We keep hearing the same thing from microbiology labs: they grow cultures in conical flasks around the clock and want one machine on the floor that shakes and warms a mixed batch. So I'd like you to design a floor-standing incubated orbital shaker with flask clamps. At one go it should take at least three 1 litre, a dozen 250 ml and eight 125 ml flasks (ISO 1773; 131, 85 and 68 mm across), 13 kg in all, with 400 mm clear above the platform. Their protocols assume a one-inch (25.4 mm) orbit at 50 to 400 rpm, and anything from 10 °C above the room to 55 °C. Reckon on three years of non-stop running before the bearings need touching.

It has to fit 1,400 wide by 850 deep by 1,200 mm high when closed, and weigh under 250 kg. Shorter technicians must reach every flask, so nothing they reach over should be higher than 950 mm. Flasks go in and out by hand, without tools, at under 60 N. The chamber opens one-handed at under 50 N and stays open by itself. People want to see the flasks while it runs, and the shaking must stop when it's opened. Flasks do break: 3 litres on the floor mustn't reach the drive or the electrics, and must drain out at the front. Everything gets wiped with detergent or 70% ethanol. Power is 230 V through a normal IEC C14 inlet, under 1 kW, and their loggers use nine-pin RS-232.

We'll build about 400 a year. It's a mid-priced machine: buyers compare quotes, but they won't forgive a breakdown. We have the usual instrument maker's setup, with sheet metal, machining, welding, coating and assembly in house, and regular suppliers for castings, forgings, extrusions, plastics, rubber, springs, glass and electronics.

The designer's answer:

**What 400 rpm does to 13 kg**

A one-inch orbit is a throw of 12.7 mm. At 400 rpm (41.9 rad/s) every moving part feels 0.0127 × 41.9² = 22.3 m/s², or 2.3 g. The platform, its mounting and the clamps come to about 13 kg, so with a full load 26 kg swings round and pulls with 580 N, seven times a second, for years. That force sizes the shaft, bearings, counterweight and base. A full 1 litre flask of about 1.3 kg pushes its clamp sideways with 29 N.

**A chest, not a cupboard**

With a front door, the rear flasks can hardly be pressed into place past the others unless the 460 mm deep platform draws out. Its slides would then have to lock without play against 580 N, and the door would cut through the wall that should hold a spill. With a chest loaded from above, the walls that hold a spill need no door.

The price is a reach over the front edge, so the drive has to be low. The deck lies at 295 mm, the platform's top at 473 and the front gasket's top at 859. The cabinet's top slopes 10° toward the user. The chamber is 850 x 580 mm and the platform 760 x 460, which leaves about 31 mm at the tightest side as it orbits. Heater and fans stand in a duct at the right, with the electrics beyond it.

**One crank, and leaves to stop it turning**

A platform on one crank would spin with it. Three linked cranks would prevent that, but with four bearings each they need twelve, three openings through the spill floor, and throws that match closely across a welded cabinet. I use one crank with four bearings and guide the platform on spring-steel leaves. One pair lets a floating frame move sideways; a second pair lets the platform move fore and aft on that frame. Neither lets it turn, so every flask sees the same circle.

The leaves are 1.21 mm thick with 250 mm free between clamps. The first pair bends 25.4 mm one way: 3 × 190,000 × 1.21 × 25.4 / 250² = 280 MPa. The second bends 12.7 mm each way, at half that. They carry the light floating frame, but not the platform.

**Shaft, bearings and balance**

The shaft is 42CrMo4 with 25 mm journals. Its bending moment is about 91 N m just above the main bearings, which gives 60 MPa. All four bearings are sealed 6205s, 115 mm apart on the shaft and 61 on the crank pin. The top crank bearing carries about 1.05 kN, so its life is (14 / 1.05)³ × 10⁶ / 24,000 revolutions an hour, near 100,000 hours. For the set of four, with the weight added, I estimate 35,000 to 40,000.

The counterweight is cast into the large pulley: a 150° sector of 121 mm radius, standing 36 mm above the web. It gives about 250 kg mm, which cancels 20 kg on the throw: the moving hardware plus half the load. Full or empty, some 6.5 kg stays unbalanced, or 145 N. Because the weight lies below the platform, a rocking moment remains, about 130 N m at the feet with a full load. The machine's weight resists with roughly 490 N m over feet 530 mm apart.

A Z-section belt from 56 to 250 mm lets a 2,000 rpm motor run at 1,790 for 400 rpm. The motor hangs under the deck on slots, so the belt is tensioned from the plinth.

**Holding glass by hand**

The clamps are 301 spring steel: three legs of 0.46 mm sheet for the smaller flasks, four of 0.61 mm for the 1 litre. The flask's base spreads the legs, and springs round their tips close them over its cone. There are 14 medium, 10 small and four large clamps. The platform is 7.94 mm aluminium with 183 tapped holes, so a lab can rearrange them.

**A floor that is also a basin**

Chamber and duct share one floor, welded to the walls all round. The drive comes up through a hatch with a 15 mm rim, under a lipped cover with a collar round the crank housing. Some 0.48 m² of floor lies outside the rim, so 3 litres stand 6 mm deep. A hose leads from the floor to a plug in the plinth's front. The keys are pressed through an unbroken film.

**Warm air**

Two fans move air through the duct, past a 600 W finned heater and out through a baffle. With 20 mm of insulation on the walls and none under the floor I reckon on 7 W/K, so 40 K over the room takes about 280 W. A separate cut-out opens at 80 °C.

**A lid for one hand**

A welded aluminium frame carries the lid's load, under a formed ABS shell with a 6 mm polycarbonate window. Two 150 N gas springs hold it open. Slotted stays stop it at 68°, with over 4 mm of the gas springs' stroke left, so a push on the open lid doesn't land on their pistons. Two magnets hold it on the gasket. A magnet in the lid works a reed switch in the cabinet's top, and the controller stops the drive when that signal goes. Should that switch stick or the controller hang, 26 kg would go on swinging beside the user's hands, so a second reed switch, with its own magnet 82 mm further left, sits in the enable lead of the motor's driver. When it opens, the driver brakes the motor without the controller; how soon the platform then stands still has to be tested.

**How 400 a year shapes the pieces**

Plinth, cabinet and chamber are cut, bent, welded and powder-coated sheet, which needs no dedicated tools. The plinth has a 7.94 mm deck and 6.35 mm rails; the cabinet's walls are 1.52 mm. The lid shell and control bezel are thermoformed, as injection tools of that size would not pay. Forming asks for 3° of draft and no undercuts, so the lid's grip is a separate moulding. The pulley is cast with 2° of draft, then turned. Shaft and housings are machined, with shoulders that touch only one ring of each bearing.

I buy the motor, belt, bearings, gas springs, hinges, fans, heater, cut-out, 24 V supply, relay, mains switch, C14 inlet, RS-232 port and feet.

**Order of assembly**

Weld and coat the plinth and cabinet, bolt them together from below, and insulate. Press the bearings into their housings on the bench. Lower the main housing, then the shaft with its pulley, through the hatch. Hang the motor and fit belt and hose. Fit fans, heater, hatch cover and baffle, then the crank housing and the leaf stage, set up beforehand on a surface plate. Platform, clamps, electrics, lid and outer panels follow.

**Check against the brief**

- Flasks: met, with 4, 14 and 10 places for the 3, 12 and 8 asked.
- Clear height: met, 446 mm against 400, at the platform's front edge, the lowest place.
- Orbit and speed: 25.4 mm met by the throw; 400 rpm takes 1,790 of the motor's 2,000 rpm, but whether its 150 W are enough with full flasks has to be worked out. Steady running at 50 rpm is to be tested.
- Temperature: heater power is enough on paper; both ends of the range are to be tested.
- Three years non-stop (26,300 h): met on paper by the bearing estimate of at least 35,000 h, but only for the fatigue of the four 6205s under an evenly loaded platform. Uneven loads, the grease's life at 55 °C and the bearings of motor and fans are still to be calculated; bearings and leaves need an endurance test.
- Envelope: met, about 1,263 x 770 x 1,061 mm with the mains plug in, within 1,400 x 850 x 1,200.
- Mass: met on an estimate of 190 to 212 kg, under the 250 allowed, to be weighed. The heavy base is deliberate, since it takes the leftover imbalance.
- Reach: met, 859 mm where 950 is the most.
- Flask force: estimated at 32 N in and 22 N out for 250 ml, and up to 52 N for 1 litre; to be tested.
- Lid: estimated peak 44 N, to be tested. It stays open, has a window and stops the drive, even if one reed switch sticks or the controller hangs; the stopping time is to be tested.
- Spill: missed on draining. 3 litres stay below the hatch rim, and the drain is at the front. The floor is flat, so the last film must be wiped up. That falls short of the brief, so the floor must fall toward the drain, with the leaf stage still level and clear of it; how steeply, and how high the hatch rim must then stand, has to be worked out. The model that follows doesn't have this floor, and its release waits for it. Broken glass stays behind on any slope and can cut the hand that wipes, so the manual has it picked out with tongs first. Splashing is to be tested.
- Wiping: coated steel, anodised aluminium, stainless steel and plastics; the window, lid, bezel and handle surround need an ethanol test.
- Power and data: met, 600 W of heat plus a 200 W supply make 800 W, which leaves 200 W below 1 kW for the supply's losses; C14 and RS-232 fitted.
- Cost: not costed; the parts must be priced at 400 a year before release.

Three weak spots stay open. Changing the belt means lifting out the platform and leaf stage, so the belt's life must be calculated too. Two of the platform's four screws lie wholly or partly under medium clamps, which should move to other holes. The platform stops wherever it happens to be, not at a fixed loading position; that would take a sensor on the crank, and the labs have yet to be asked whether they need it.

design.py (build123d, millimetres) builds the pieces and their assembly, and ends with product, the parts list, where each made piece names the folder of its shop programs. Its other words: bodies: what moves as one, the first standing still; joins: how the copies of a body hold; joints: a tree, each at 0 in the pose drawn; after: joints that move first; holds_by: the pair that keeps a setting, or hand, or load; loose: taken away before the rest moves; stops: copies that meet at the end of a range; loops: pins that close a linkage; couples: gears, screws, belts and cables; followers: pushed along until they touch; springs: their two ends; cables: drawn only; order: each copy with the way it comes from, and how far; show: about six seconds of the product at work; along: threaded on before the wire is fixed; flexes: a piece that bends as the hinge; pushed: stays until it is moved on; bends: pressed aside as the other moves; in_place: wound, tied or threaded where it sits; limbs: a latch, tab or flap that bends as part of its piece; carries: the load of its use; yearly: how many are made in a year; spec: the ratings, loads, sizes and flows of such a product; turn: leaves its place by turning. Part 1 of 4:

FILE: design.py
"""Floor-standing incubated orbital shaker: a 25.4 orbit from one eccentric, guided by leaf flexures."""

from math import asin, atan2, cos, dist, pi, radians, sin, sqrt, tan

from build123d import *


UP, DOWN = (Align.CENTER, Align.CENTER, Align.MIN), (Align.CENTER, Align.CENTER, Align.MAX)
SIDES = (-1, 1)
FLIP = Rot(180, 0, 0)
TO_RIGHT, TO_LEFT, TO_BACK, TO_FRONT = Rot(0, 90, 0), Rot(0, -90, 0), Rot(-90, 0, 0), Rot(90, 0, 0)

# Sheet, plate and their inside bend radii
THIN, THICK, TAPPED_T, PLATE, DECK_T = 1.52, 3.04, 4.76, 6.35, 7.94
THIN_R, THICK_R, PLATE_R = 2, 3.5, 8
CLEAR, SINK = {3: 3.4, 4: 4.5, 5: 5.5, 6: 6.6, 8: 9}, {6: 13.6, 8: 18.1}
SEAM, BARB = 0.8, THIN + 0.2  # barbs of snap-in parts leave room for the powder on both faces

# Cabinet. RIM is its sloping top: x across, u up the slope, w above it
HALF_W, HALF_D, BOTTOM, FRONT_TOP, SLOPE = 630, 370, 295, 830, 10
RISE = tan(radians(SLOPE))
RIM = Location((0, 0, FRONT_TOP + HALF_D * RISE), (SLOPE, 0, 0))
HALF_U = HALF_D / cos(radians(SLOPE))
BAY_Z, BACK_Y = BOTTOM + THICK, HALF_D - THICK
SERVICE_Y, SERVICE_DROP, SERVICE_SCREW_Z = (-328, 338), 41, 584
VENT_AT, VENT_SLOT, VENT_PITCH, VENT_COUNT = (72, 335), (25, 4.5), (10, 32), (25, 7)
PLUG_AT, PLUG_D = (-351, 752), 16
TAB, TAB_HOLE, PANEL_EDGE = (30, 40), 7, 8
HINGE_BAR_Z = 905
BACK_SCREWS = [(x, z) for z in (HINGE_BAR_Z - PANEL_EDGE, BAY_Z + TAB[0] - TAB_HOLE) for x in range(-440, 441, 220)]
POST, POST_HOLE, REBATE, POST_H = (44, 30), 19, 14, 2 * (SERVICE_SCREW_Z - BAY_Z)  # rear corner posts: legs along side and back
RIB, RIB_L, RIB_DROP, HOOK_L, HOOK, HOOK_Y = 20, 610, 15, 470, (8, 6), (-310, 319)  # bars on edge behind the service panel
BACK_VENT_AT, BACK_VENT_COUNT = (440, 620), (16, 7)
INLET_AT, INLET_CUT = (500, 370), (27.5, 32)  # IEC 60320 C14
MAINS_WAY, SIGNAL_WAY, MOTOR_WAY, WIRE_HOLE = (570, -220), (490, -120), (500, 170), 20
FLOOR_EARTHS, BACK_EARTH, SERVICE_EARTH, TRAY_EARTH = [(575, 285), (575, 245)], (570, 370), (20, 360), (530, -250)

# Plinth
PLINTH_X, PLINTH_Y, PLINTH_Z = (-512, 540), 290, 72
PLINTH_MID, PLINTH_HALF = sum(PLINTH_X) / 2, (PLINTH_X[1] - PLINTH_X[0]) / 2
RAIL_X, RAIL_Y, RAIL_FLANGE, CROSS_Y, DECK_Z = PLINTH_HALF - THIN - 0.5, 286, 135, 230, BOTTOM - DECK_T
DECK_WINDOW_X, DECK_WINDOW = 195, (520, 330, 40)
FOOT_IN, FOOT_Y, FOOT_D, FOOT_M = (110, 43), 265, 76, 12
COVER_RETURN, COVER_SCREWS = 32, [(270, 98), (270, 268)]
PERF_AT, PERF_D, PERF_PITCH, PERF_COUNT = (161, 112), 5.5, (8.25, 9.5), (42, 17)
FLASK_X, FLASK_SLOT = 330, 5
FLASK_LINES = [((-66, 101), (66, 101)), *[((s * 78, 106), (s * 26, 180)) for s in SIDES], *[((s * 25, 194), (s * 25, 272)) for s in SIDES]]
DRAIN_AT, DRAIN_D = (-368, 113), 14
DRAIN, STUB, STUB_Z = (PLINTH_MID + DRAIN_AT[0], -110), (9.525, 0.9), 255  # the outlet lies under the platform
HOSE_D, HOSE_BORE, HOSE_ON, HOSE_R = 12.7, 9, 22, 45

# Chamber, and the air duct at its right
CX, CHAMBER_W, CHAMBER_D, FLOOR_Z = -140, 850, 580, 400
LEFT, RIGHT, WALL_Y = CX - CHAMBER_W / 2, CX + CHAMBER_W / 2, CHAMBER_D / 2
DUCT_END, SHELF_Z, DUCT_WINDOW = 420, 610, (252, 755)
DUCT_X = (RIGHT + THICK + DUCT_END) / 2
BAFFLE_GAP, BAFFLE_TOP, BAFFLE_SCREWS = 3, 775, [(s * 270, z) for s in SIDES for z in (500, 720)]
SQUARE, SQUARE_PITCH, SQUARE_COLUMNS, SQUARE_FIELDS = 8, 12.7, 36, [(492, 8), (672, 6)]
FAN_Y, FAN_PITCH, FAN_BORE = 75, 105, 115.6
HEATER_Z, HEATER_LEGS, HEATER_L, FINS_L, PROBE_Z, FAN_WIRE_Z = 700, 40, 455, 280, 540, 650  # the fins lie over both fans
CUTOUT_AT, CUTOUT_PITCH, CUTOUT_D = (FAN_Y, 725), 24, 16  # its cap looks through the duct wall at the fins
BREATHER, BREATHER_Z = (19.05, 1.5), (480, 820)  # tubes either side of the fans lead room air in and out through the back panel
FOAM_T, FOAM_DROP = 20, 8
HATCH, HATCH_H, COVER_GAP, COVER_LIP, COLLAR = (320, 270), 15, 2.5, 10, (101.6, 1.6, 15)  # the way to belt and pulley, under the platform
COVER_Z, HATCH_SCREWS = FLOOR_Z + HATCH_H + THIN, [(s * (HATCH[0] / 2 - TAB[0] + TAB_HOLE), t * 100) for s in SIDES for t in SIDES]

# Lid and bezel share one profile
LID_W, BEZEL_W, SHELL, DRAFT, EDGE_R = 980, 270, 3.2, 3, 8
BEZEL_X = HALF_W - BEZEL_W / 2
CREASE, HUMP, VALLEY, NOSE_R = (373, 75), (283, 114), (207, 70), 100
LID_LOW, BEZEL_LOW = 17, 1
WINDOW, PANE, BOND = (724, 380, 15), (950, 406, 6), 0.1
GRIP_W, GRIP_TOP, GRIP_WALL, GRIP_PLAY = 312, 46, 3, 0.3
SURROUND_W, SURROUND_DROP, SURROUND_SAG, SURROUND_T, SURROUND_DEEP = 400, 63, 14, 4, 40
SCOOP_DROP, SCOOP_DEEP, SURROUND_SCREWS = 28, 23, [(CX + s * 178, -356) for s in SIDES]
GRIP_R, SURROUND_R = GRIP_WALL / 2, SURROUND_T / 2  # inside corners of the two mouldings
OVAL, NOTCH_U, NOTCH_TOP = (122, 52), (-352, -260), 45
TUBE, SIDE_TUBE, TUBE_WALL, FRAME_W, FRAME_U, PAD_T = 50.8, 38.1, 3.175, 14.5, (-350, 368), 9.53
FRAME_X, FRAME_MID, LINER_T = CHAMBER_W / 2 + PAD_T, FRAME_W + TUBE / 2, 1.5
GASKET_X, GASKET_U, GASKET_W, GASKET_H, GASKET_WALL = 450, (-311, 327), 18, 18, 0.8
HINGE_X, HINGE_T, HINGE_REACH, HINGE_HOLES = 300, 3, 30, (-35, 0, 35)
PIN_W = FRAME_W - HINGE_T / 2
PIN_U = (HALF_D + HINGE_T / 2) / cos(radians(SLOPE)) + PIN_W * RISE
PIN = (RIM * Pos(CX, PIN_U, PIN_W)).position
HINGE_EDGE = FRAME_U[1] - PIN_U + HINGE_REACH
STRUT_L, STRUT_STROKE, STRUT_RISE, STRUT_TOP, STRUT_FOOT = 365, 150, 9, (PIN_U - 336, FRAME_MID), (PIN_U - 125, -25)
STRUT_SHUT, STUD_L, JAM_NUT = dist(STRUT_TOP, STRUT_FOOT), 15, 5.2
LID_OPEN, STAY_TOP, STAY_FOOT = 68, (PIN_U - 150, FRAME_MID), (PIN_U - 400, -25)  # the stays stop the lid 4 short of the gas springs' end
STAY_W, STAY_PLAY, SHOULDER, WASHER_T = 20, 0.3, (8, 4, 11), 1.6  # shoulder screw: diameter, shoulder, thread
STAY_SHUT, STAY_OPEN = ((Vector(STAY_TOP[0] - PIN_U, STAY_TOP[1] - PIN_W).rotate(Axis.Z, -a) + Vector(PIN_U, PIN_W) - Vector(STAY_FOOT)).length for a in (0, LID_OPEN))
WALL_PINS = [(RIM * Pos(0, *p)).position for p in (STRUT_FOOT, STAY_FOOT)]
REED_AT, MAGNET_H, MAGNET_STUD = [(322, -338), (240, -338)], 10, 16  # the first lid switch tells the controller, the second the motor's driver

# Controls
TRAY_END, TRAY_X, TRAY_SIDE, SWITCH_PLATE = -362, 619, 30, (115, 58)
TRAY_SCREWS, BEZEL_SCREW_W, BEZEL_SCREW_U, BEZEL_SCREW_X = [(x, u) for x in (450, 590) for u in (-300, 300)], 18, (-300, 0, 300), 590
ROCKER_AT, ROCKER_CUT, PORT_AT, PORT_CUT, PORT_PITCH = (-329, 27), (30.2, 22.2), (-286, 27), (11, 19.5), 25  # DE-9 data port
ROCKER_Z, ROCKER_TILT, ROCKER_END, ROCKER_LOW = 1.1, 8, 13, -2
POLES, CONTACT_X, REST_X, SWITCH_WELL = (-5.5, 5.5), 10, -2, (24, 7, 15.5)  # each pole of the mains switch has a well
STEM, PLUNGER, SWITCH_COIL, COIL_SEAT = (4.6, 10.5), (3, 6.5), (2.8, 0.4), 1  # in each stem a plunger, on a spring of 10 coils that is 11 long when free
BLADE, BLADE_H, BLADE_DROP, CRADLE_R, CONTACT_R = (11, 5, 0.8), 5.5, 14, 0.4, 1.5  # the contact blade rocks on the middle terminal
TILT = radians(ROCKER_TILT)
PLUNGER_DROP = (BLADE_DROP * cos(TILT) - BLADE[2] - PLUNGER[0] / 2) / cos(2 * TILT)
SWITCH_COIL_L = COIL_SEAT + PLUNGER_DROP + PLUNGER[0] / 2 - PLUNGER[1]
BOARD, BOARD_T, BOARD_HOLES, STANDOFF = (150, 90), 1.6, [(x, y) for x in (-60, 60) for y in (-18, 18)], 50
BOARD_AT = RIM * Pos(BEZEL_X, 0, THIN + STANDOFF)
KEYS, KEY_D, KEY_H, DISPLAY, FASCIA, FILM = (-44, -29, 29, 44), 9, 13.4, (37.6, 19, 12.5), (140, 66, 2), 0.25
LAMPS = [(x, -13.5) for x in (-12, -4, 4, 12)]  # speed, temperature, time, heating
JST = {"VH": (3.96, -32), "XH": (2.5, -36), "PH": (2, -39)}  # side-entry headers: pitch, and the y of the pins with the mouth at the board's edge
PLUGS = dict(supply=(-64, "VH"), relay=(-48, "XH"), fan=(-34, "XH"), motor=(-14, "PH"), probe=(12, "PH"), lid=(30, "PH"), data=(48, "XH"))
PANEL_X, PANEL, PANEL_BOLTS = 470, (260, 300, 56), [(513, s * 117) for s in SIDES]
SUPPLY_AT, SUPPLY_HOLES, RELAY_AT, RELAY_PITCH = (0, 400), [(x, y) for x in (-75, 75) for y in (-25, 25)], (60, 530), 47.6

THROW = 12.7
PX = CX + THROW
BEARING = (25, 52, 15, 33.6)  # 6205: bore, outside, width, inner ring
# The load turns with the shaft, so the outer rings are tight (N7) and the inner rings slide on (g6)
BEARING_SEAT, JOURNAL_D, LEAD_IN = BEARING[1] - 0.02, BEARING[0] - 0.01, 1
SPACER, HUB_SPACER = (31.75, 25.4), (33, 44, 3)
BRACKET_H, BRACKET_FOOT, BRACKET_HOLE, BRACKET_RISE, ANCHOR_PAD = 34, 32, 21, 22, (30, 36, DECK_T)
ANCHOR_Z = FLOOR_Z + ANCHOR_PAD[2]
LEAF_Z = ANCHOR_Z + BRACKET_RISE
LOWER_D, LOWER_FLANGE, LOWER_Z, LOWER_PCD = 68, (100, 12), (177, 307), 84
UPPER_D, UPPER_FLANGE, UPPER_Z, UPPER_PCD = 64, (94, 9), (376, LEAF_Z + BRACKET_RISE), 80
SEAT_D, SEAT_Z, COLLAR_D, COLLAR_Z, SHOULDER_D, SHAFT_Z = 32, 319, 56, (365, 373), 30, (165, UPPER_Z[1] + 6.5)
NUT_THREAD, E_RING = (25, 1.5, 14), (19, 1.85)  # KM 5 nut: diameter, pitch, length; groove for DIN 6799 19
KEY, KEY_Z, KEY_DEPTHS, SET_Z = (32, 10, 8), 343, (5, 3.3), 355
BELT_Z, BELT_W, BELT_H, BELT_TOP, GROOVE, WHEEL_D, PINION_D, CENTRES = 328, 8.5, 6, 2, 9.5, 250, 56, 252  # ISO 4183 section Z, by its datum width
WHEEL_Z, WHEEL_RIM, WHEEL_WEB, HUB_D, WEIGHT, CAST_DRAFT = (318, 348), 112, 10, 64, (121, 150, 364), 2
MOTOR_X, MOTOR_Z, MOTOR_D, MOTOR_SHAFT, MOTOR_FLAT, MOTOR_PCD, MOTOR_PILOT = CX - CENTRES, DECK_Z - PLATE, 80, 12, 1, 64, 40
MOTOR_PLATE, MOTOR_SLOTS, MOTOR_TRAVEL = (160, 150), [(x, y) for x in (-30, 30) for y in (-60, 60)], 32
PINION_Z, PINION_HUB, PINION_SET_Z = (304, 336), 32, 312
BEARER_L, BEARER_Y, BEARER_BOLTS = 800, (137, 175, 215), [(x, 198) for x in (-330, 0, 330)]
LEAF, LEAF_X, LEAF_Y, LEAF_END, LEAF_HOLES, LEAF_HOLE, CLAMP_W = (310, 24, 1.21), 215, 175, 140, (-8, 8), 5.2, 30
FLOAT, FLOAT_BAR, FLOAT_LIP, FLOAT_Z = (560, 500), 30, 20, LEAF_Z - 19
ANCHORS = [(PX + s * (LEAF_X - BRACKET_HOLE), LEAF_END) for s in SIDES]
HANGER_SCREWS = [(LEAF_END + d, s * (LEAF_Y - BRACKET_HOLE)) for s in SIDES for d in LEAF_HOLES]
MOUNT_T, MOUNT_POCKET, MOUNT_SCREWS = 12.7, (42, 8), [(x * 95.25, y * 76.2) for x in SIDES for y in SIDES]

# Platform and clamps; its holes are 10-24 UNC
PLATFORM, GRID, UNC10, RING, UNC10_HEAD = (760, 460, 7.94), 57.15, (4.83, 1.058), (17, 12.2, 0.6), 9.8
CLAMP_SCREW_L, BASE_SCREW_L, PLATFORM_SINK, BASE_HOLE = 11.1, 7.9, 8.8, 9
PLATFORM_Z = UPPER_Z[1] + MOUNT_T + PLATFORM[2]
PLATFORM_HOLES = [(i * GRID / 2, j * GRID / 2) for j in range(-7, 8) for i in range(-12, 13)
                  if (i - j) % 2 == 0 and min(dist((i * GRID / 2, j * GRID / 2), p) for p in MOUNT_SCREWS) > 20]
CLAMP_T, CLAMP_BEND, TIP_R, TIP_CORNER, FLARE, CLAMP_HOLE, HOOK_HOLE = 0.46, 8, 4, 3, 38, 5.2, 2
PAD_H, PAD_BORE, WASHER_D = 3, 23.5, 23
MEDIUM = dict(base=70, leg=25, heel=48, throat=(34.5, 46), tip=13)  # conical flask 250 ml, ISO 1773, 85 across
SMALL = dict(base=56, leg=20, heel=39, throat=(27.5, 40), tip=12)  # conical flask 125 ml, 68 across
LARGE = dict(base=84, leg=28, heel=73, throat=(58, 52))  # conical flask 1 l, ISO 1773, 131 across
LARGE_T, LARGE_BEND, CURL_R, CURL, GARTER_D = 0.61, 12, 3.5, 260, 6.5
COIL_D, COIL_WIRE, COIL_STRETCH, HOOK_EDGE = 6, 0.6, 6, 2.2
HOOK_REACH = 0.8 * (COIL_D - 2 * COIL_WIRE)
MEDIUM_AT = [(-3, 3, 90), (-1, 3, 40), (1, 3, 110), (3, 3, 20), (-1, 1, 15), (-5, 0, 45), (-3, 0, 50), (4.5, 0.5, 55), (0, -1, 65), (2, -1, 45), (-3, -3, 25), (-1, -3, 45), (1, -3, 95), (3, -3, 80)]
SMALL_AT = [(-3.5, 1.5, 40), (-6, 1, 0), (1, 1, 60), (3, 1, 0), (6, 1, 60), (-1.5, -0.5, 55), (-6, -1, 110), (-3.5, -1.5, 95), (4, -1, 95), (6, -1, 85)]
LARGE_AT = [(-5, 3, 0), (5, 3, 0), (-5, -3, 0), (5, -3, 180)]
LARGE_HOLES = [(0, 0), *[(x * GRID / 2, y * GRID / 2) for x in SIDES for y in SIDES]]
FLASK_D, FLASK_NECK, FLASK_H, FLASK_HEEL, FLASK_CONE, FLASK_WALL = 85, 34, 140, 14, 15, 1.8  # conical flask 250 ml, ISO 1773
FLASK_CLAMP, FLASK_LIFT, LEG_SPREAD = 12, 60, 12.5  # the medium clamp that takes it, the lift off the girdle, and the degrees that a leg gives
LEG_LEAN = atan2(MEDIUM["heel"] - MEDIUM["throat"][0], MEDIUM["throat"][1] - CLAMP_T / 2)
LEG_ROOT = (MEDIUM["heel"] - (CLAMP_BEND + CLAMP_T / 2) * (tan(pi / 4 + LEG_LEAN / 2) - 1), 0, CLAMP_BEND + CLAMP_T)


def top(y, w=0):
    """Height of the plane w above the rim, at y."""
    return RIM.position.Z + y * RISE + w / cos(radians(SLOPE))


def circle_of(pcd):
    return [(x * pcd / sqrt(8), y * pcd / sqrt(8)) for x in SIDES for y in SIDES]


def holes(d, points):
    with Locations(*points):
        Circle(d / 2, mode=Mode.SUBTRACT)


def rect(x0, y0, x1, y1, mode=Mode.ADD):
    with Locations(((x0 + x1) / 2, (y0 + y1) / 2)):
        Rectangle(abs(x1 - x0), abs(y1 - y0), mode=mode)


def outline(*points):
    with BuildSketch() as shape:
        with BuildLine():
            Polyline(*points, close=True)
        make_face()
    return shape.sketch


def section(points, t, radii):
    """Section of bent sheet. points: corners of its middle line; radii: inside, one for all bends or one each."""
    radii = radii if isinstance(radii, list) else [radii] * (len(points) - 2)
    ways = [(Vector(b) - Vector(a)).normalized() for a, b in zip(points, points[1:])]
    across = [Vector(-w.Y, w.X) * t / 2 for w in ways]
    shifts = [across[0], *[(a + b) / (1 + v.dot(w)) for a, b, v, w in zip(across, across[1:], ways, ways[1:])], across[-1]]
    faces = [[Vector(p) + s * d for p, d in zip(points, shifts)] for s in SIDES]
    with BuildSketch() as shape:
        add(outline(*faces[0], *reversed(faces[1])))
        for k, r in enumerate(radii):
            for s, face in zip(SIDES, faces):
                fillet(shape.vertices().sort_by_distance(face[k + 1])[0], r + t * (s * ways[k].cross(ways[k + 1]).Z < 0))
    return shape.sketch


def turned(*profile):
    with BuildPart() as part:
        with BuildSketch(Plane.XZ):
            add(outline(*profile))
        revolve()
    return part.part


def lathed(steps, bore=0):
    """Corners of a stepped section, from (diameter, from, to) steps."""
    return [(bore / 2, steps[0][1]), *[(d / 2, z) for d, a, b in steps for z in (a, b)], (bore / 2, steps[-1][2])]


def staggered(at, pitch, count):
    """Columns of holes, every other one lifted by half a pitch."""
    return [(at[0] + i * pitch[0], at[1] + (j + i % 2 / 2) * pitch[1]) for i in range(count[0]) for j in range(count[1])]


def pierced(sketch, hole, points):
    face, wire = sketch.face(), hole.wire()
    return Face(face.outer_wire(), [*face.inner_wires(), *[wire.moved(Pos(p)) for p in points]])


def slab(face, t):
    with BuildPart() as part:
        extrude(face, amount=t, dir=(0, 0, 1), clean=False)
    return part.part


# ---------------------------------------------------------------- plinth

BEARER_AT = [Location((CX, 0, 0), (0, 0, a)) for a in (0, 180)]
CABINET_BOLTS = [(CX + x, s * y) for s in SIDES for x, y in BEARER_BOLTS]
PERFORATION = [p for p in staggered(PERF_AT, PERF_PITCH, PERF_COUNT) if min(Edge.make_line(a, b).distance_to((p[0] - FLASK_X, p[1])) for a, b in FLASK_LINES) > 7.5]


def make_deck():
    with BuildSketch() as plan:
        rect(PLINTH_MID - RAIL_X, -RAIL_Y, PLINTH_MID + RAIL_X, RAIL_Y)
        holes(LOWER_D + 0.6, [(CX, 0)])
        with Locations((DECK_WINDOW_X, 0)):
            RectangleRounded(*DECK_WINDOW, mode=Mode.SUBTRACT)
        with Locations((MOTOR_X, 0)):
            SlotCenterToCenter(MOTOR_TRAVEL, MOTOR_D + 10, mode=Mode.SUBTRACT)
        holes(8, PANEL_BOLTS + [(CX + x, y) for x, y in circle_of(LOWER_PCD)])
        holes(CLEAR[8], CABINET_BOLTS)
        holes(DRAIN_D, [DRAIN])
        holes(6, [(MOTOR_X + x, y) for x, y in MOTOR_SLOTS])
        holes(WIRE_HOLE + 10, [MOTOR_WAY])
    return slab(plan.sketch, DECK_T)


def make_side_rail():
    with BuildPart() as rail:
        with BuildSketch(Plane.XZ):
            add(section([(PLATE / 2, DECK_Z), (PLATE / 2, PLINTH_Z + PLATE / 2), (RAIL_FLANGE, PLINTH_Z + PLATE / 2)], PLATE, PLATE_R))
        extrude(amount=RAIL_Y, both=True)
        with Locations(*[(x, s * FOOT_Y, PLINTH_Z) for x in FOOT_IN for s in SIDES]):
            Cylinder(FOOT_M / 2, PLATE, align=UP, mode=Mode.SUBTRACT)
        with Locations(*[Pos(0, s * y, z) * TO_RIGHT for y, z in COVER_SCREWS for s in SIDES]):
            Cylinder(2.5, PLATE, align=UP, mode=Mode.SUBTRACT)
    return rail.part


def make_cross_plate():
    with BuildSketch() as plan:
        rect(PLATE - RAIL_X, PLINTH_Z + PLATE, RAIL_X - PLATE, DECK_Z)
        chamfer(plan.vertices().group_by(Axis.Y)[0], 12)
        with Locations((0, (PLINTH_Z + PLATE + DECK_Z) / 2)), GridLocations(320, 0, 3, 1):
            RectangleRounded(280, 160, 25, mode=Mode.SUBTRACT)
    return slab(plan.sketch, THICK)


def make_plinth_cover():
    x, y = PLINTH_HALF - THIN / 2, PLINTH_Y - THIN / 2
    with BuildPart() as cover:
        with BuildSketch(Plane.XY.offset(PLINTH_Z)):
            add(section([(-x, COVER_RETURN - y), (-x, -y), (x, -y), (x, COVER_RETURN - y)], THIN, THIN_R))
        extrude(amount=BOTTOM - SEAM - PLINTH_Z)
        with Locations(*[Pos(0, -y, z) * TO_RIGHT for y, z in COVER_SCREWS]):
            Cylinder(CLEAR[5] / 2, 2 * PLINTH_HALF, mode=Mode.SUBTRACT)
        with BuildSketch(Plane.XZ.offset(y)):
            with Locations(DRAIN_AT):
                Circle(DRAIN_D / 2)
            for a, b in FLASK_LINES:
                with Locations((FLASK_X, 0)):
                    SlotCenterPoint(((a[0] + b[0]) / 2, (a[1] + b[1]) / 2), b, FLASK_SLOT)
        extrude(amount=THIN, both=True, mode=Mode.SUBTRACT)
        with Locations(*[Pos(px, -y, z) * TO_FRONT for px, z in PERFORATION]):
            Cylinder(PERF_D / 2, 2 * THIN, mode=Mode.SUBTRACT)
    return cover.part


# ---------------------------------------------------------------- cabinet

NOTCH_HALF = GRIP_W / 2 + SURROUND_T + 2
SERVICE_SCREWS = [(SERVICE_Y[0] + PANEL_EDGE, SERVICE_SCREW_Z), (SERVICE_Y[1] - PANEL_EDGE, SERVICE_SCREW_Z)]
POST_SCREWS = [(s * (HALF_W - THIN - POST_HOLE), SERVICE_SCREW_Z) for s in SIDES]
SEAT_H = top(SERVICE_Y[0]) - SERVICE_DROP - BAY_Z


def service_opening(gap):
    y0, y1 = SERVICE_Y[0] + gap, SERVICE_Y[1] - gap
    return outline((y0, BOTTOM), (y1, BOTTOM), (y1, top(y1) - SERVICE_DROP - gap), (y0, top(y0) - SERVICE_DROP - gap))


def make_cabinet():
    x, y = HALF_W - THIN / 2, HALF_D - THIN / 2
    with BuildPart() as cabinet:
        with BuildSketch(Plane.XY.offset(BOTTOM)):
            add(section([(-x, HALF_D), (-x, -y), (x, -y), (x, HALF_D)], THIN, THIN_R))
        extrude(amount=top(HALF_D) - BOTTOM)
        with BuildSketch(Plane.YZ):
            add(outline((-HALF_D, top(THIN - HALF_D)), (THIN - HALF_D, top(THIN - HALF_D)), (HALF_D, top(HALF_D)), (-HALF_D, top(HALF_D))))
        extrude(amount=HALF_W, both=True, mode=Mode.SUBTRACT)
        with BuildSketch(Plane.YZ.offset(HALF_W)):
            add(service_opening(0))
            with Locations(PLUG_AT):
                Circle(PLUG_D / 2)
        extrude(amount=-THIN, mode=Mode.SUBTRACT)
        with Locations((CX, -HALF_D, FRONT_TOP)):
            Box(2 * NOTCH_HALF, 4 * THIN, 2 * (SCOOP_DROP + SURROUND_T + 2), mode=Mode.SUBTRACT)
            Box(SURROUND_W + 1, 4 * THIN, 2 * SURROUND_R, mode=Mode.SUBTRACT)  # clears the fillet under the surround's ears
    return cabinet.part


def make_cabinet_floor():
    with BuildSketch() as plan:
        rect(THIN - HALF_W, THIN - HALF_D, HALF_W - THIN, BACK_Y)
        fillet(plan.vertices().group_by(Axis.Y)[0], THIN_R)
        with Locations((CX + 60, 0)):  # the deck closes this opening
            RectangleRounded(CENTRES + 165, 2 * MOTOR_PLATE[1], 15, align=(Align.MAX, Align.CENTER), mode=Mode.SUBTRACT)
        holes(CLEAR[8], CABINET_BOLTS + PANEL_BOLTS)
        holes(WIRE_HOLE, [MOTOR_WAY])
    return slab(plan.sketch, THICK)


def make_rim():
    front, back, opening = (y / cos(radians(SLOPE)) for y in (THIN - HALF_D, BACK_Y, WALL_Y))
    with BuildSketch() as plan:
        rect(THIN - HALF_W, front, HALF_W - THIN, back - THIN * RISE)
        fillet(plan.vertices().group_by(Axis.Y)[0], THIN_R + 0.5)
        rect(LEFT, -opening, RIGHT, opening - THIN * RISE, Mode.SUBTRACT)
        rect(CX - NOTCH_HALF, front, CX + NOTCH_HALF, SCOOP_DEEP + SURROUND_T + 2 - HALF_U, Mode.SUBTRACT)
        holes(3.3, SURROUND_SCREWS + TRAY_SCREWS)
        holes(10, [*REED_AT, *[(BEZEL_X + x, u) for x, u in BOARD_HOLES]])
        holes(WIRE_HOLE, [MAINS_WAY, SIGNAL_WAY])
    return slab(plan.sketch, THIN)


def make_hinge_bar():
    with BuildSketch() as plan:
        rect(THIN - HALF_W, HINGE_BAR_Z, HALF_W - THIN, top(BACK_Y))
        holes(CLEAR[5], [(CX + s * HINGE_X + x, PIN.Z - HINGE_REACH) for s in SIDES for x in HINGE_HOLES])
    return slab(plan.sketch, THICK)


def make_panel_tab():
    with BuildSketch() as plan:
        rect(-TAB_HOLE, -TAB[1] / 2, TAB[0] - TAB_HOLE, TAB[1] / 2)
        holes(4, [(0, 0)])
    return slab(plan.sketch, TAPPED_T)


def make_corner_post():
    """An angle with its heel on the z axis. It stiffens a rear corner, and seats the back panel and the service panel."""
    with BuildPart() as post:
        with BuildSketch():
            add(section([(-THICK / 2, -POST[0]), (-THICK / 2, -THICK / 2), (-POST[1], -THICK / 2)], THICK, THICK_R))
        extrude(amount=POST_H / 2, both=True)
        with Locations(Pos(0, SERVICE_SCREWS[1][0] - BACK_Y) * TO_LEFT, Pos(-POST_HOLE, 0) * TO_FRONT):
            Cylinder(2, THICK, align=UP, mode=Mode.SUBTRACT)
    return post.part


def make_panel_seat():  # behind the service panel's front edge
    with BuildSketch() as plan:
        rect(SERVICE_Y[0] - REBATE, BAY_Z, SERVICE_Y[0] + REBATE, BAY_Z + SEAT_H)
        holes(4, SERVICE_SCREWS[:1])
    return slab(plan.sketch, THICK)


def make_panel_rib():  # the lower one stands on the cabinet floor and carries the panel
    with BuildSketch() as plan:
        rect(-RIB, -RIB_L / 2, 0, RIB_L / 2)
        chamfer(plan.vertices().group_by(Axis.X)[0], RIB / 2)
    return slab(plan.sketch, THICK)


def make_panel_hook():  # its nose reaches up behind the cabinet's wall, so that the unscrewed panel stays
    (high, wide), play = HOOK, -SEAM
    return slab(outline((0, -HOOK_L), (0, 0), (play, 0), (play, high), (play - wide, high), (-RIB, -high), (-RIB, RIB - HOOK_L), (-wide, -HOOK_L)), THICK)


def make_service_panel():
    with BuildSketch() as plan:
        add(service_opening(SEAM))
        holes(CLEAR[4], SERVICE_SCREWS)
    return slab(pierced(plan.sketch, SlotOverall(*VENT_SLOT, rotation=90), staggered(VENT_AT, VENT_PITCH, VENT_COUNT)), THIN)


def make_back_panel():
    with BuildSketch() as plan:
        rect(THIN + SEAM - HALF_W, BOTTOM, HALF_W - THIN - SEAM, HINGE_BAR_Z - SEAM)
        holes(CLEAR[4], BACK_SCREWS + POST_SCREWS)
        holes(BREATHER[0] + 3, [(DUCT_X, z) for z in BREATHER_Z])
        with Locations(INLET_AT):
            Rectangle(*INLET_CUT, mode=Mode.SUBTRACT)
    return slab(pierced(plan.sketch, SlotOverall(*VENT_SLOT, rotation=90), staggered(BACK_VENT_AT, VENT_PITCH, BACK_VENT_COUNT)), THIN)


# ---------------------------------------------------------------- chamber

def wall_outline(low, drop=0):
    return outline((-WALL_Y, low), (WALL_Y, low), (WALL_Y, top(WALL_Y, -THIN) - drop), (-WALL_Y, top(-WALL_Y, -THIN) - drop))


def make_liner():
    x, y, high = LEFT - THIN / 2, WALL_Y + THIN / 2, top(WALL_Y - THIN, -THIN)
    with BuildPart() as liner:
        with BuildSketch(Plane.XY.offset(BAY_Z)):
            add(section([(DUCT_END + THIN, y), (x, y), (x, -WALL_Y)], THIN, THIN_R))
        extrude(amount=high - BAY_Z)
        with BuildSketch(Plane.YZ):
            add(outline((-WALL_Y, top(-WALL_Y, -THIN)), (WALL_Y - THIN, high), (-WALL_Y, high)))
        extrude(amount=HALF_W, both=True, mode=Mode.SUBTRACT)
        with Locations(*[Pos(LEFT, p.Y, p.Z) * TO_LEFT for p in WALL_PINS]):
            Cylinder(CLEAR[6] / 2, THIN, align=UP, mode=Mode.SUBTRACT)
        for d, dx, z in [*[(14.5, s * HEATER_LEGS / 2, HEATER_Z) for s in SIDES], (8.5, 0, PROBE_Z), (12, 0, FAN_WIRE_Z), *[(BREATHER[0], 0, z) for z in BREATHER_Z]]:
            with Locations(Pos(DUCT_X + dx, WALL_Y, z) * TO_BACK):
                Cylinder(d / 2, THIN, align=UP, mode=Mode.SUBTRACT)
    return liner.part


def make_liner_front():
    with BuildSketch() as plan:
        rect(LEFT - THIN, BAY_Z, DUCT_END + THIN, top(-WALL_Y - THIN, -THIN))
    return slab(plan.sketch, THIN)


def make_duct_wall():
    with BuildSketch() as plan:
        add(wall_outline(BAY_Z))
        holes(CUTOUT_D + 0.5, [CUTOUT_AT])
        holes(2.3, [(CUTOUT_AT[0] + s * CUTOUT_PITCH / 2, CUTOUT_AT[1]) for s in SIDES])
    return slab(plan.sketch, THIN)


def make_breather():
    return make_ring(BREATHER[0] - 2 * BREATHER[1], BREATHER[0], HALF_D + 4 - WALL_Y)


def make_baffle_frame():
    with BuildSketch() as plan:
        add(wall_outline(FLOOR_Z))
        with Locations((0, FLOOR_Z)):  # open down to the floor, so that the duct drains and can be wiped
            RectangleRounded(2 * DUCT_WINDOW[0], 2 * (DUCT_WINDOW[1] - FLOOR_Z), 8, mode=Mode.SUBTRACT)
        holes(CLEAR[6], BAFFLE_SCREWS + [(p.Y, p.Z) for p in WALL_PINS])
    return slab(plan.sketch, THICK)


def make_baffle():
    with BuildSketch() as plan:
        rect(2 - WALL_Y, FLOOR_Z + BAFFLE_GAP, WALL_Y - 2, BAFFLE_TOP)
        holes(CLEAR[6], BAFFLE_SCREWS)
    squares = [((i + j % 2 / 2 - SQUARE_COLUMNS / 2 + 0.25) * SQUARE_PITCH, z + j * SQUARE_PITCH) for z, rows in SQUARE_FIELDS for j in range(rows) for i in range(SQUARE_COLUMNS)]
    return slab(pierced(plan.sketch, Rectangle(SQUARE, SQUARE), squares), THIN)


def make_fan_shelf():
    with BuildSketch() as plan:
        Rectangle(DUCT_END - RIGHT - THICK, CHAMBER_D)
        holes(FAN_BORE, [(0, s * FAN_Y) for s in SIDES])
        holes(4, [(x, y + s * FAN_Y) for s in SIDES for x, y in circle_of(FAN_PITCH * sqrt(2))])
    return slab(plan.sketch, TAPPED_T)


def make_strut_plate():
    with BuildSketch() as plan:
        RectangleRounded(60, 32, 4)
        holes(6, [(0, 0)])
    return slab(plan.sketch, PLATE)


def make_bearer():
    (inner, web, outer), high, low = BEARER_Y, FLOOR_Z - THIN - THICK / 2, BAY_Z + THICK / 2
    with BuildPart() as bearer:
        with BuildSketch(Plane.YZ):
            add(section([(inner, high), (web, high), (web, low), (outer, low)], THICK, THICK_R))
        extrude(amount=BEARER_L / 2, both=True)
        with Locations(*[(x, y, low) for x, y in BEARER_BOLTS]):
            Cylinder(CLEAR[8] / 2, THICK, mode=Mode.SUBTRACT)
    return bearer.part


def make_chamber_floor():
    """Welded tight to the walls all round: chamber and duct are one pan, whose only outlet is the drain."""
    with BuildSketch() as plan:
        rect(LEFT, -WALL_Y, DUCT_END, WALL_Y)
        fillet(plan.vertices().sort_by_distance((LEFT, WALL_Y))[0], THIN_R)
        with Locations((CX, 0)):
            RectangleRounded(*HATCH, THIN_R, mode=Mode.SUBTRACT)
        holes(STUB[0] - 2 * STUB[1], [DRAIN])
    return slab(plan.sketch, THIN)


def make_hatch_rim():  # two of them stand round the hatch
    x, y = (size / 2 + THIN / 2 for size in HATCH)
    return slab(section([(0, -y), (x, -y), (x, y), (0, y)], THIN, THIN_R), HATCH_H)


def make_drive_cover():  # its lips hang over the hatch rim, so that splashes run off
    (x, y), z = (size / 2 + 1.5 * THIN + COVER_GAP for size in HATCH), -THIN / 2
    with BuildPart() as cover:
        for plane, reach, half in ((Plane.XZ, x, y), (Plane.YZ, y, x)):
            with BuildSketch(plane):
                add(section([(-reach, -COVER_LIP), (-reach, z), (reach, z), (reach, -COVER_LIP)], THIN, THIN_R))
            extrude(amount=half - THIN_R - THIN, both=True)
        Hole(COLLAR[0] / 2 - COLLAR[1])
        with Locations(*HATCH_SCREWS):
            Hole(CLEAR[4] / 2)
    return cover.part


def make_anchor_pad():  # welded tight on the floor, which shuts its holes from below
    with BuildSketch() as plan:
        RectangleRounded(*ANCHOR_PAD[:2], 3)
        holes(5, [(0, y) for y in LEAF_HOLES])
    return slab(plan.sketch, ANCHOR_PAD[2])


def make_drain_stub():
    return make_ring(STUB[0] - 2 * STUB[1], STUB[0], FLOOR_Z - THIN - STUB_Z)


def make_spill_collar():
    return turned(*lathed([(COLLAR[0], 0, COLLAR[2])], COLLAR[0] - 2 * COLLAR[1]))


def make_long_insulation():
    with BuildSketch() as plan:
        rect(LEFT, BAY_Z, DUCT_END, top(-WALL_Y - FOAM_T) - FOAM_DROP)
    return slab(plan.sketch, FOAM_T)


def make_back_insulation():
    with BuildSketch() as plan:
        rect(LEFT, BAY_Z, DUCT_END, top(WALL_Y) - FOAM_DROP)
        holes(BREATHER[0] + 5, [(DUCT_X, z) for z in (*BREATHER_Z, PROBE_Z, FAN_WIRE_Z)])
        with Locations((DUCT_X, HEATER_Z)):
            SlotCenterToCenter(HEATER_LEGS, 44, mode=Mode.SUBTRACT)
    return slab(plan.sketch, FOAM_T)


def make_short_insulation():
    with BuildSketch() as plan:
        add(wall_outline(BAY_Z, FOAM_DROP))
        with Locations(*[Location((p.Y, p.Z + 20), SLOPE) for p in WALL_PINS]):  # notches for the strut plates
            Rectangle(74, 80, mode=Mode.SUBTRACT)
    return slab(plan.sketch, FOAM_T)


def make_duct_insulation():
    with BuildSketch() as plan:
        add(wall_outline(BAY_Z, FOAM_DROP))
        holes(CUTOUT_PITCH + 16, [CUTOUT_AT])
    return slab(plan.sketch, FOAM_T)


# ---------------------------------------------------------------- lid and bezel

def hood(width, low, inset=0):
    """The solid shape of lid or bezel down to w = low, less inset all round."""
    lean, base = tan(radians(DRAFT)), -40
    foot, side = (CREASE[0] + (CREASE[1] - base) * lean, base), width / 2 - inset
    with BuildPart() as body:
        with BuildSketch(Plane.YZ) as profile:
            with BuildLine():
                Polyline((0, base), foot, CREASE)
                RadiusArc(CREASE, HUMP, -NOSE_R)
                Polyline(HUMP, VALLEY, (0, VALLEY[1]))
                mirror(about=Plane.YZ)
            make_face()
            fillet([v for v in profile.vertices() if v.Y > 0 and abs(v.X) > 1], EDGE_R + 4)
            if inset:
                offset(amount=-inset)
        extrude(amount=width, both=True)
        with BuildSketch(Plane.XZ):
            add(outline((-side + low * lean, low), (side - low * lean, low), (side - 200 * lean, 200), (200 * lean - side, 200)))
        extrude(amount=2 * HALF_U, both=True, mode=Mode.INTERSECT)
        fillet([e for f in body.faces().filter_by(GeomType.PLANE) if abs(f.normal_at().X) > 0.9 for e in f.edges() if e.center().Z > low + 1], EDGE_R - inset)
    return body.part


def make_lid_shell():
    with BuildPart() as shell:
        add(hood(LID_W, LID_LOW))
        add(hood(LID_W, 0, SHELL), mode=Mode.SUBTRACT)
        with BuildSketch(Plane.XY.offset(VALLEY[1])):
            RectangleRounded(*WINDOW)
        extrude(amount=2 * SHELL, both=True, mode=Mode.SUBTRACT)
        with Locations((0, -HALF_U, GRIP_TOP + GRIP_PLAY)):
            Box(GRIP_W + 2 * GRIP_PLAY, 20, GRIP_TOP, align=DOWN, mode=Mode.SUBTRACT)
    return shell.part


def bezel_screws():
    lean = BEZEL_SCREW_W * tan(radians(DRAFT))
    return [*[Pos(lean - BEZEL_W / 2, u, BEZEL_SCREW_W) * Rot(0, DRAFT - 90, 0) for u in BEZEL_SCREW_U],
            Pos(BEZEL_SCREW_X - BEZEL_X, CREASE[0] + CREASE[1] * tan(radians(DRAFT)) - lean, BEZEL_SCREW_W) * Rot(DRAFT - 90, 0, 0)]


def oval():
    with BuildSketch() as opening:
        with BuildLine():
            ThreePointArc((-OVAL[0] / 2 - 4, 0), (0, OVAL[1] / 2), (OVAL[0] / 2 + 4, 0))
            mirror(about=Plane.XZ)
        make_face()
        fillet(opening.vertices(), 8)
    return opening.sketch


def make_bezel():
    with BuildPart() as bezel:
        add(hood(BEZEL_W, BEZEL_LOW))
        add(hood(BEZEL_W, 0, SHELL), mode=Mode.SUBTRACT)
        with BuildSketch(Plane.XY.offset(VALLEY[1])):
            add(oval())
        extrude(amount=2 * SHELL, both=True, mode=Mode.SUBTRACT)
        with Locations((BEZEL_W / 2, sum(NOTCH_U) / 2, NOTCH_TOP)):
            Box(20, NOTCH_U[1] - NOTCH_U[0], NOTCH_TOP, align=DOWN, mode=Mode.SUBTRACT)
        with Locations(*bezel_screws()):
            Cylinder(CLEAR[4] / 2, 3 * SHELL, mode=Mode.SUBTRACT)
    return bezel.part


def make_pane():
    return slab(RectangleRounded(*PANE[:2], 3), PANE[2])


def scoop(width, height, depth, radius, corner=0):
    """A drafted recess, depth below z = 0 and rounded toward -y. corner: the radius where its ends meet floor and back."""
    with BuildPart() as body:
        with BuildSketch():
            Rectangle(width, height, align=(Align.CENTER, Align.MIN))
        extrude(amount=-depth, taper=DRAFT)
        fillet(body.edges().group_by(Axis.Z)[0].sort_by(Axis.Y)[0], radius)
        if corner:
            fillet(body.edges().group_by(Axis.Z)[0].filter_by(Axis.Y), corner)
    return body.part


GRIP_DEEP, GRIP_H = HALF_U + FRAME_U[0] - 1, GRIP_TOP - LID_LOW


def grip_hollow():
    return Pos(0, GRIP_WALL) * scoop(GRIP_W - 2 * GRIP_WALL, 2 * GRIP_H, GRIP_DEEP - GRIP_WALL, 6, GRIP_R)


def make_grip():  # a piece of its own, as a formed shell takes no undercut
    with BuildPart() as grip:
        add(scoop(GRIP_W, GRIP_H, GRIP_DEEP, 6 + GRIP_WALL))
        add(grip_hollow(), mode=Mode.SUBTRACT)
    return grip.part

def surround_parts():
    """The surround's outline, the scoop behind it and all that lies above the rim. z = 0 is the cabinet's front, y = 0 its top edge."""
    half = SURROUND_W / 2 + 1
    with BuildPart() as blank:
        with BuildSketch(Plane.XY.offset(-SURROUND_DEEP)) as face:
            with BuildLine():
                ThreePointArc((-half, -SURROUND_DROP - 1), (0, -SURROUND_DROP - SURROUND_SAG - 1), (half, -SURROUND_DROP - 1))
                Polyline((half, -SURROUND_DROP - 1), (half, 30), (-half, 30), (-half, -SURROUND_DROP - 1))
            make_face()
            fillet(face.vertices().group_by(Axis.Y)[0], 10)
        extrude(amount=SURROUND_DEEP + SURROUND_T, taper=1.5)
    back = Pos(0, -SCOOP_DROP - SURROUND_T) * scoop(GRIP_W + 2 * SURROUND_T, 80, SCOOP_DEEP + SURROUND_T, 15 + SURROUND_T, SURROUND_R + SURROUND_T)
    over = Pos(0, 0.3) * Rot(SLOPE, 0, 0) * Box(2 * SURROUND_W, 100, 200, align=(Align.CENTER, Align.MIN, Align.CENTER))
    return blank.part, back, over


SURROUND_AT = Pos(CX, -HALF_D, FRONT_TOP) * TO_FRONT
SURROUND_FIX = [RIM * Pos(x, u, SURROUND_T + 0.3) for x, u in SURROUND_SCREWS]


def make_surround(drilled=True):
    blank, back, over = surround_parts()
    with BuildPart() as surround:
        add(blank)
        split(bisect_by=Plane.XY)
        add(blank & over)
        add(back)
        fillet([e for e in surround.edges() if e.is_interior], SURROUND_R)
        add(Pos(0, SURROUND_T / cos(radians(SLOPE))) * over, mode=Mode.SUBTRACT)
        with Locations((0, -SCOOP_DROP - 0.2, SURROUND_T + 1)):
            add(scoop(GRIP_W + 0.4, 80, SCOOP_DEEP + SURROUND_T + 1, 15, SURROUND_R), mode=Mode.SUBTRACT)
        front, ears = (surround.faces().filter_by(plane).sort_by(Axis(plane.origin, plane.z_dir))[-1] for plane in (Plane.XY, Plane.ZX.rotated((SLOPE, 0, 0))))
        fillet([e for e in front.edges() + ears.edges() if abs(e.center().X) < SURROUND_W / 2 - SURROUND_T and min(e.center().Y, e.center().Z) > SURROUND_T - SURROUND_DEEP],
               SURROUND_T)  # the outsides of the same corners, so that the wall stays even
        if drilled:
            with Locations(*[SURROUND_AT.inverse() * at for at in SURROUND_FIX]):
                Cylinder(CLEAR[4] / 2, 3 * SURROUND_T, mode=Mode.SUBTRACT)
    return surround.part


def box_tube(width, length):
    with BuildPart() as tube:
        with BuildSketch(Plane.XZ):
            Rectangle(width, TUBE)
            Rectangle(width - 2 * TUBE_WALL, TUBE - 2 * TUBE_WALL, mode=Mode.SUBTRACT)
        extrude(amount=length / 2, both=True)
    return tube.part


CROSS_HOLES = [(TUBE / 2 - HINGE_EDGE, s * HINGE_X + x, -TUBE / 2) for s in SIDES for x in HINGE_HOLES]


def make_lid_cross_tube():
    with BuildPart() as tube:
        add(box_tube(TUBE, 2 * FRAME_X))
        with Locations(*CROSS_HOLES):
            Cylinder(CLEAR[5] / 2, TUBE_WALL, align=UP, mode=Mode.SUBTRACT)
    return tube.part


def make_tapping_bar():  # lies in a cross tube and is welded at its mouth
    with BuildSketch() as plan:
        rect(HINGE_HOLES[0] - 10, -10, FRAME_X - HINGE_X - 4, 10)
        holes(5, [(x, 0) for x in HINGE_HOLES])
    return slab(plan.sketch, PAD_T)


STUD_Y = [u - sum(FRAME_U) / 2 for u, _ in (STRUT_TOP, STAY_TOP)]


def make_lid_side_tube():
    with BuildPart() as tube:
        add(box_tube(SIDE_TUBE, FRAME_U[1] - FRAME_U[0]))
        with Locations(*[Pos(SIDE_TUBE / 2, y) * TO_LEFT for y in STUD_Y]):
            Cylinder(CLEAR[8] / 2, TUBE_WALL, align=UP, mode=Mode.SUBTRACT)
    return tube.part


def make_strut_pad():
    with BuildSketch() as plan:
        RectangleRounded(50, 36, 5)
        holes(6, [(0, 0)])
    return slab(plan.sketch, PAD_T)


def make_lid_liner():  # shuts the shell's hollow rails off from the chamber
    with BuildSketch() as plan:
        rect(-FRAME_X - SIDE_TUBE, FRAME_U[0], FRAME_X + SIDE_TUBE, FRAME_U[1])
        RectangleRounded(*WINDOW, mode=Mode.SUBTRACT)
    return slab(plan.sketch, LINER_T)


def make_lid_stay():
    with BuildSketch() as plan:
        SlotCenterPoint((STAY_OPEN / 2, 0), (STAY_OPEN, 0), STAY_W)
        holes(SHOULDER[0] + STAY_PLAY, [(0, 0)])
        end = STAY_OPEN - STAY_PLAY / 2
        SlotCenterPoint(((STAY_SHUT - 5 + end) / 2, 0), (end, 0), SHOULDER[0] + STAY_PLAY, mode=Mode.SUBTRACT)
    return slab(plan.sketch, THICK)


def gasket_section(inset):
    r = GASKET_W / 2 - inset
    return [(-r, inset), (r, inset), *[(r * cos(radians(a)), GASKET_H - GASKET_W / 2 + r * sin(radians(a))) for a in range(0, 181, 15)]]


def gasket(length):
    """Hollow D section, mitred; the lid presses it 3.5 down."""
    reach = length / 2 + GASKET_W
    with BuildPart() as seal:
        with BuildSketch(Plane.YZ):
            add(outline(*gasket_section(0)))
            add(outline(*gasket_section(GASKET_WALL)), mode=Mode.SUBTRACT)
        extrude(amount=reach, both=True)
        with BuildSketch():
            add(outline((-reach, -GASKET_W), (reach, -GASKET_W), (reach - 2 * GASKET_W, GASKET_W), (2 * GASKET_W - reach, GASKET_W)))
        extrude(amount=2 * GASKET_H, both=True, mode=Mode.INTERSECT)
    return seal.part


def make_long_gasket():
    return gasket(2 * GASKET_X)


def make_short_gasket():
    return gasket(GASKET_U[1] - GASKET_U[0])


# ---------------------------------------------------------------- controls

def make_control_tray():
    lean, z = tan(radians(DRAFT)), THIN / 2
    inside = SHELL + THIN / 2 + z * lean
    left, back, right = inside - BEZEL_W / 2, CREASE[0] + CREASE[1] * lean - inside, TRAY_X - BEZEL_X - THIN / 2
    x0, x1, y1, reach = left + 6, right - 6, back - 6, TRAY_SIDE - z
    with BuildPart() as tray:
        with BuildSketch():
            rect(x0, TRAY_END, x1, y1)
            holes(CLEAR[4], [(x - BEZEL_X, u) for x, u in TRAY_SCREWS])
            holes(CLEAR[3], BOARD_HOLES)
            holes(WIRE_HOLE, [(x - BEZEL_X, u) for x, u in (MAINS_WAY, SIGNAL_WAY)])
        extrude(amount=THIN)
        with BuildSketch(Plane.XZ.offset(-TRAY_END)):
            add(section([(x0, z), (left, z), (left + reach * lean, TRAY_SIDE)], THIN, THIN_R))
        extrude(amount=TRAY_END - y1 + 6)
        with BuildSketch(Plane.XZ.offset(-TRAY_END)):
            add(section([(x1, z), (right, z), (right, SWITCH_PLATE[1])], THIN, THIN_R))
        extrude(amount=-SWITCH_PLATE[0])
        with BuildSketch(Plane.YZ.offset(x1)):
            add(section([(y1, z), (back, z), (back - reach * lean, TRAY_SIDE)], THIN, THIN_R))
        extrude(amount=-60)
        with BuildSketch(Plane.YZ.offset(right)):
            for at, size in ((ROCKER_AT, ROCKER_CUT), (PORT_AT, PORT_CUT)):
                with Locations(at):
                    Rectangle(*size)
        extrude(amount=THIN, both=True, mode=Mode.SUBTRACT)
        with Locations(*bezel_screws()):
            Cylinder(3.3 / 2, 4 * SHELL, mode=Mode.SUBTRACT)
    return tray.part


def make_fascia():
    with BuildSketch() as plan:
        RectangleRounded(*FASCIA[:2], 6)
        Rectangle(DISPLAY[0] + 2, DISPLAY[1] + 2, mode=Mode.SUBTRACT)
        holes(KEY_D + 2, [(x, 0) for x in KEYS])
        holes(4, LAMPS)
    return slab(plan.sketch, FASCIA[2])


def make_overlay():
    """An unbroken clear film, bonded all round under the oval: the keys are pressed and the display is read through it."""
    return slab(RectangleRounded(*FASCIA[:2], 6), FILM)


def make_board():
    with BuildSketch() as plan:
        Rectangle(*BOARD)
        holes(3.2, BOARD_HOLES)
    return slab(plan.sketch, BOARD_T)


SUPPLY = Plane((PANEL_X + THICK, *SUPPLY_AT), (0, 1, 0), (1, 0, 0)).location
RELAY = Plane((PANEL_X + THICK, *RELAY_AT), (0, 1, 0), (1, 0, 0)).location
RELAY_HOLES = [RELAY * Pos(s * RELAY_PITCH / 2, 0) for s in SIDES]


def make_power_panel():
    x, z = PANEL_X + THICK / 2, BAY_Z + THICK / 2
    with BuildPart() as panel:
        with BuildSketch(Plane.XZ):
            add(section([(x, BAY_Z + PANEL[1]), (x, z), (PANEL_X + PANEL[2], z)], THICK, THICK_R))
        extrude(amount=PANEL[0] / 2, both=True)
        with Locations(*[(x, y, z) for x, y in PANEL_BOLTS]):
            Cylinder(CLEAR[8] / 2, THICK, mode=Mode.SUBTRACT)
        with Locations(*[SUPPLY * Pos(p) for p in SUPPLY_HOLES], *RELAY_HOLES):
            Cylinder(CLEAR[4] / 2, THICK, align=DOWN, mode=Mode.SUBTRACT)
    return panel.part


# ---------------------------------------------------------------- drive

def housing_bore(z):
    """Two bearing seats, with a shoulder between them that touches the outer rings only."""
    _, outside, width, _ = BEARING
    return [(BEARING_SEAT, z[0], z[0] + width), (outside - 6, z[0] + width, z[1] - width), (BEARING_SEAT, z[1] - width, z[1])]


def housing(body, flange, z, pcd, hole):
    with BuildPart() as part:
        add(turned(*lathed([(body, z[0], z[1] - flange[1]), (flange[0], z[1] - flange[1], z[1])])))
        add(turned(*lathed(housing_bore(z))), mode=Mode.SUBTRACT)
        with Locations(*[(x, y, z[1]) for x, y in circle_of(pcd)]):
            Hole(hole / 2, flange[1])
    return part.part


def make_lower_housing():
    return housing(LOWER_D, LOWER_FLANGE, LOWER_Z, LOWER_PCD, CLEAR[8])


def make_upper_housing():
    return housing(UPPER_D, UPPER_FLANGE, UPPER_Z, UPPER_PCD, 6)


def spacer_length(z):
    """As long as the housing's shoulder, so that the inner rings are clamped without loading the balls."""
    return z[1] - z[0] - 2 * BEARING[2]


def make_main_spacer():
    return make_ring(SPACER[1], SPACER[0], spacer_length(LOWER_Z))


def make_crank_spacer():
    return make_ring(SPACER[1], SPACER[0], spacer_length(UPPER_Z))


def make_hub_spacer():
    """The pulley stands on it, and the shaft's nut clamps both against the collar."""
    small, large, step = HUB_SPACER
    return turned(*lathed([(small, 0, step), (large, step, WHEEL_Z[0] - LOWER_Z[1])], SPACER[1]))


def make_shaft():
    with BuildPart() as shaft:
        add(turned(*lathed([(JOURNAL_D, SHAFT_Z[0], SEAT_Z), (SEAT_D, SEAT_Z, COLLAR_Z[0]), (COLLAR_D, *COLLAR_Z)])))
        with Locations((THROW, 0)):
            add(turned(*lathed([(SHOULDER_D, COLLAR_Z[1], UPPER_Z[0]), (JOURNAL_D, UPPER_Z[0], UPPER_Z[1]),
                                (E_RING[0], UPPER_Z[1], UPPER_Z[1] + E_RING[1]), (JOURNAL_D, UPPER_Z[1] + E_RING[1], SHAFT_Z[1])])))
        ends = shaft.edges().filter_by(GeomType.CIRCLE).sort_by(Axis.Z)
        chamfer([ends[0], ends[-1]], LEAD_IN)
        with BuildSketch(Plane.YZ.offset(SEAT_D / 2)):  # DIN 6885 keyway
            with Locations((0, KEY_Z)):
                SlotOverall(*KEY[:2], rotation=90)
        extrude(amount=-KEY_DEPTHS[0], mode=Mode.SUBTRACT)
    return shaft.part


def vee(pitch_d):
    """Section Z groove of 34 or 38 degrees, from its lower lip to its upper."""
    r, flank = pitch_d / 2 + BELT_TOP, tan(radians(17 if pitch_d <= 80 else 19))
    wide, narrow = BELT_W / 2 + BELT_TOP * flank, BELT_W / 2 - (GROOVE - BELT_TOP) * flank
    return [(r, BELT_Z - wide), (r - GROOVE, BELT_Z - narrow), (r - GROOVE, BELT_Z + narrow), (r, BELT_Z + wide)]


WHEEL_R = WHEEL_D / 2 + BELT_TOP
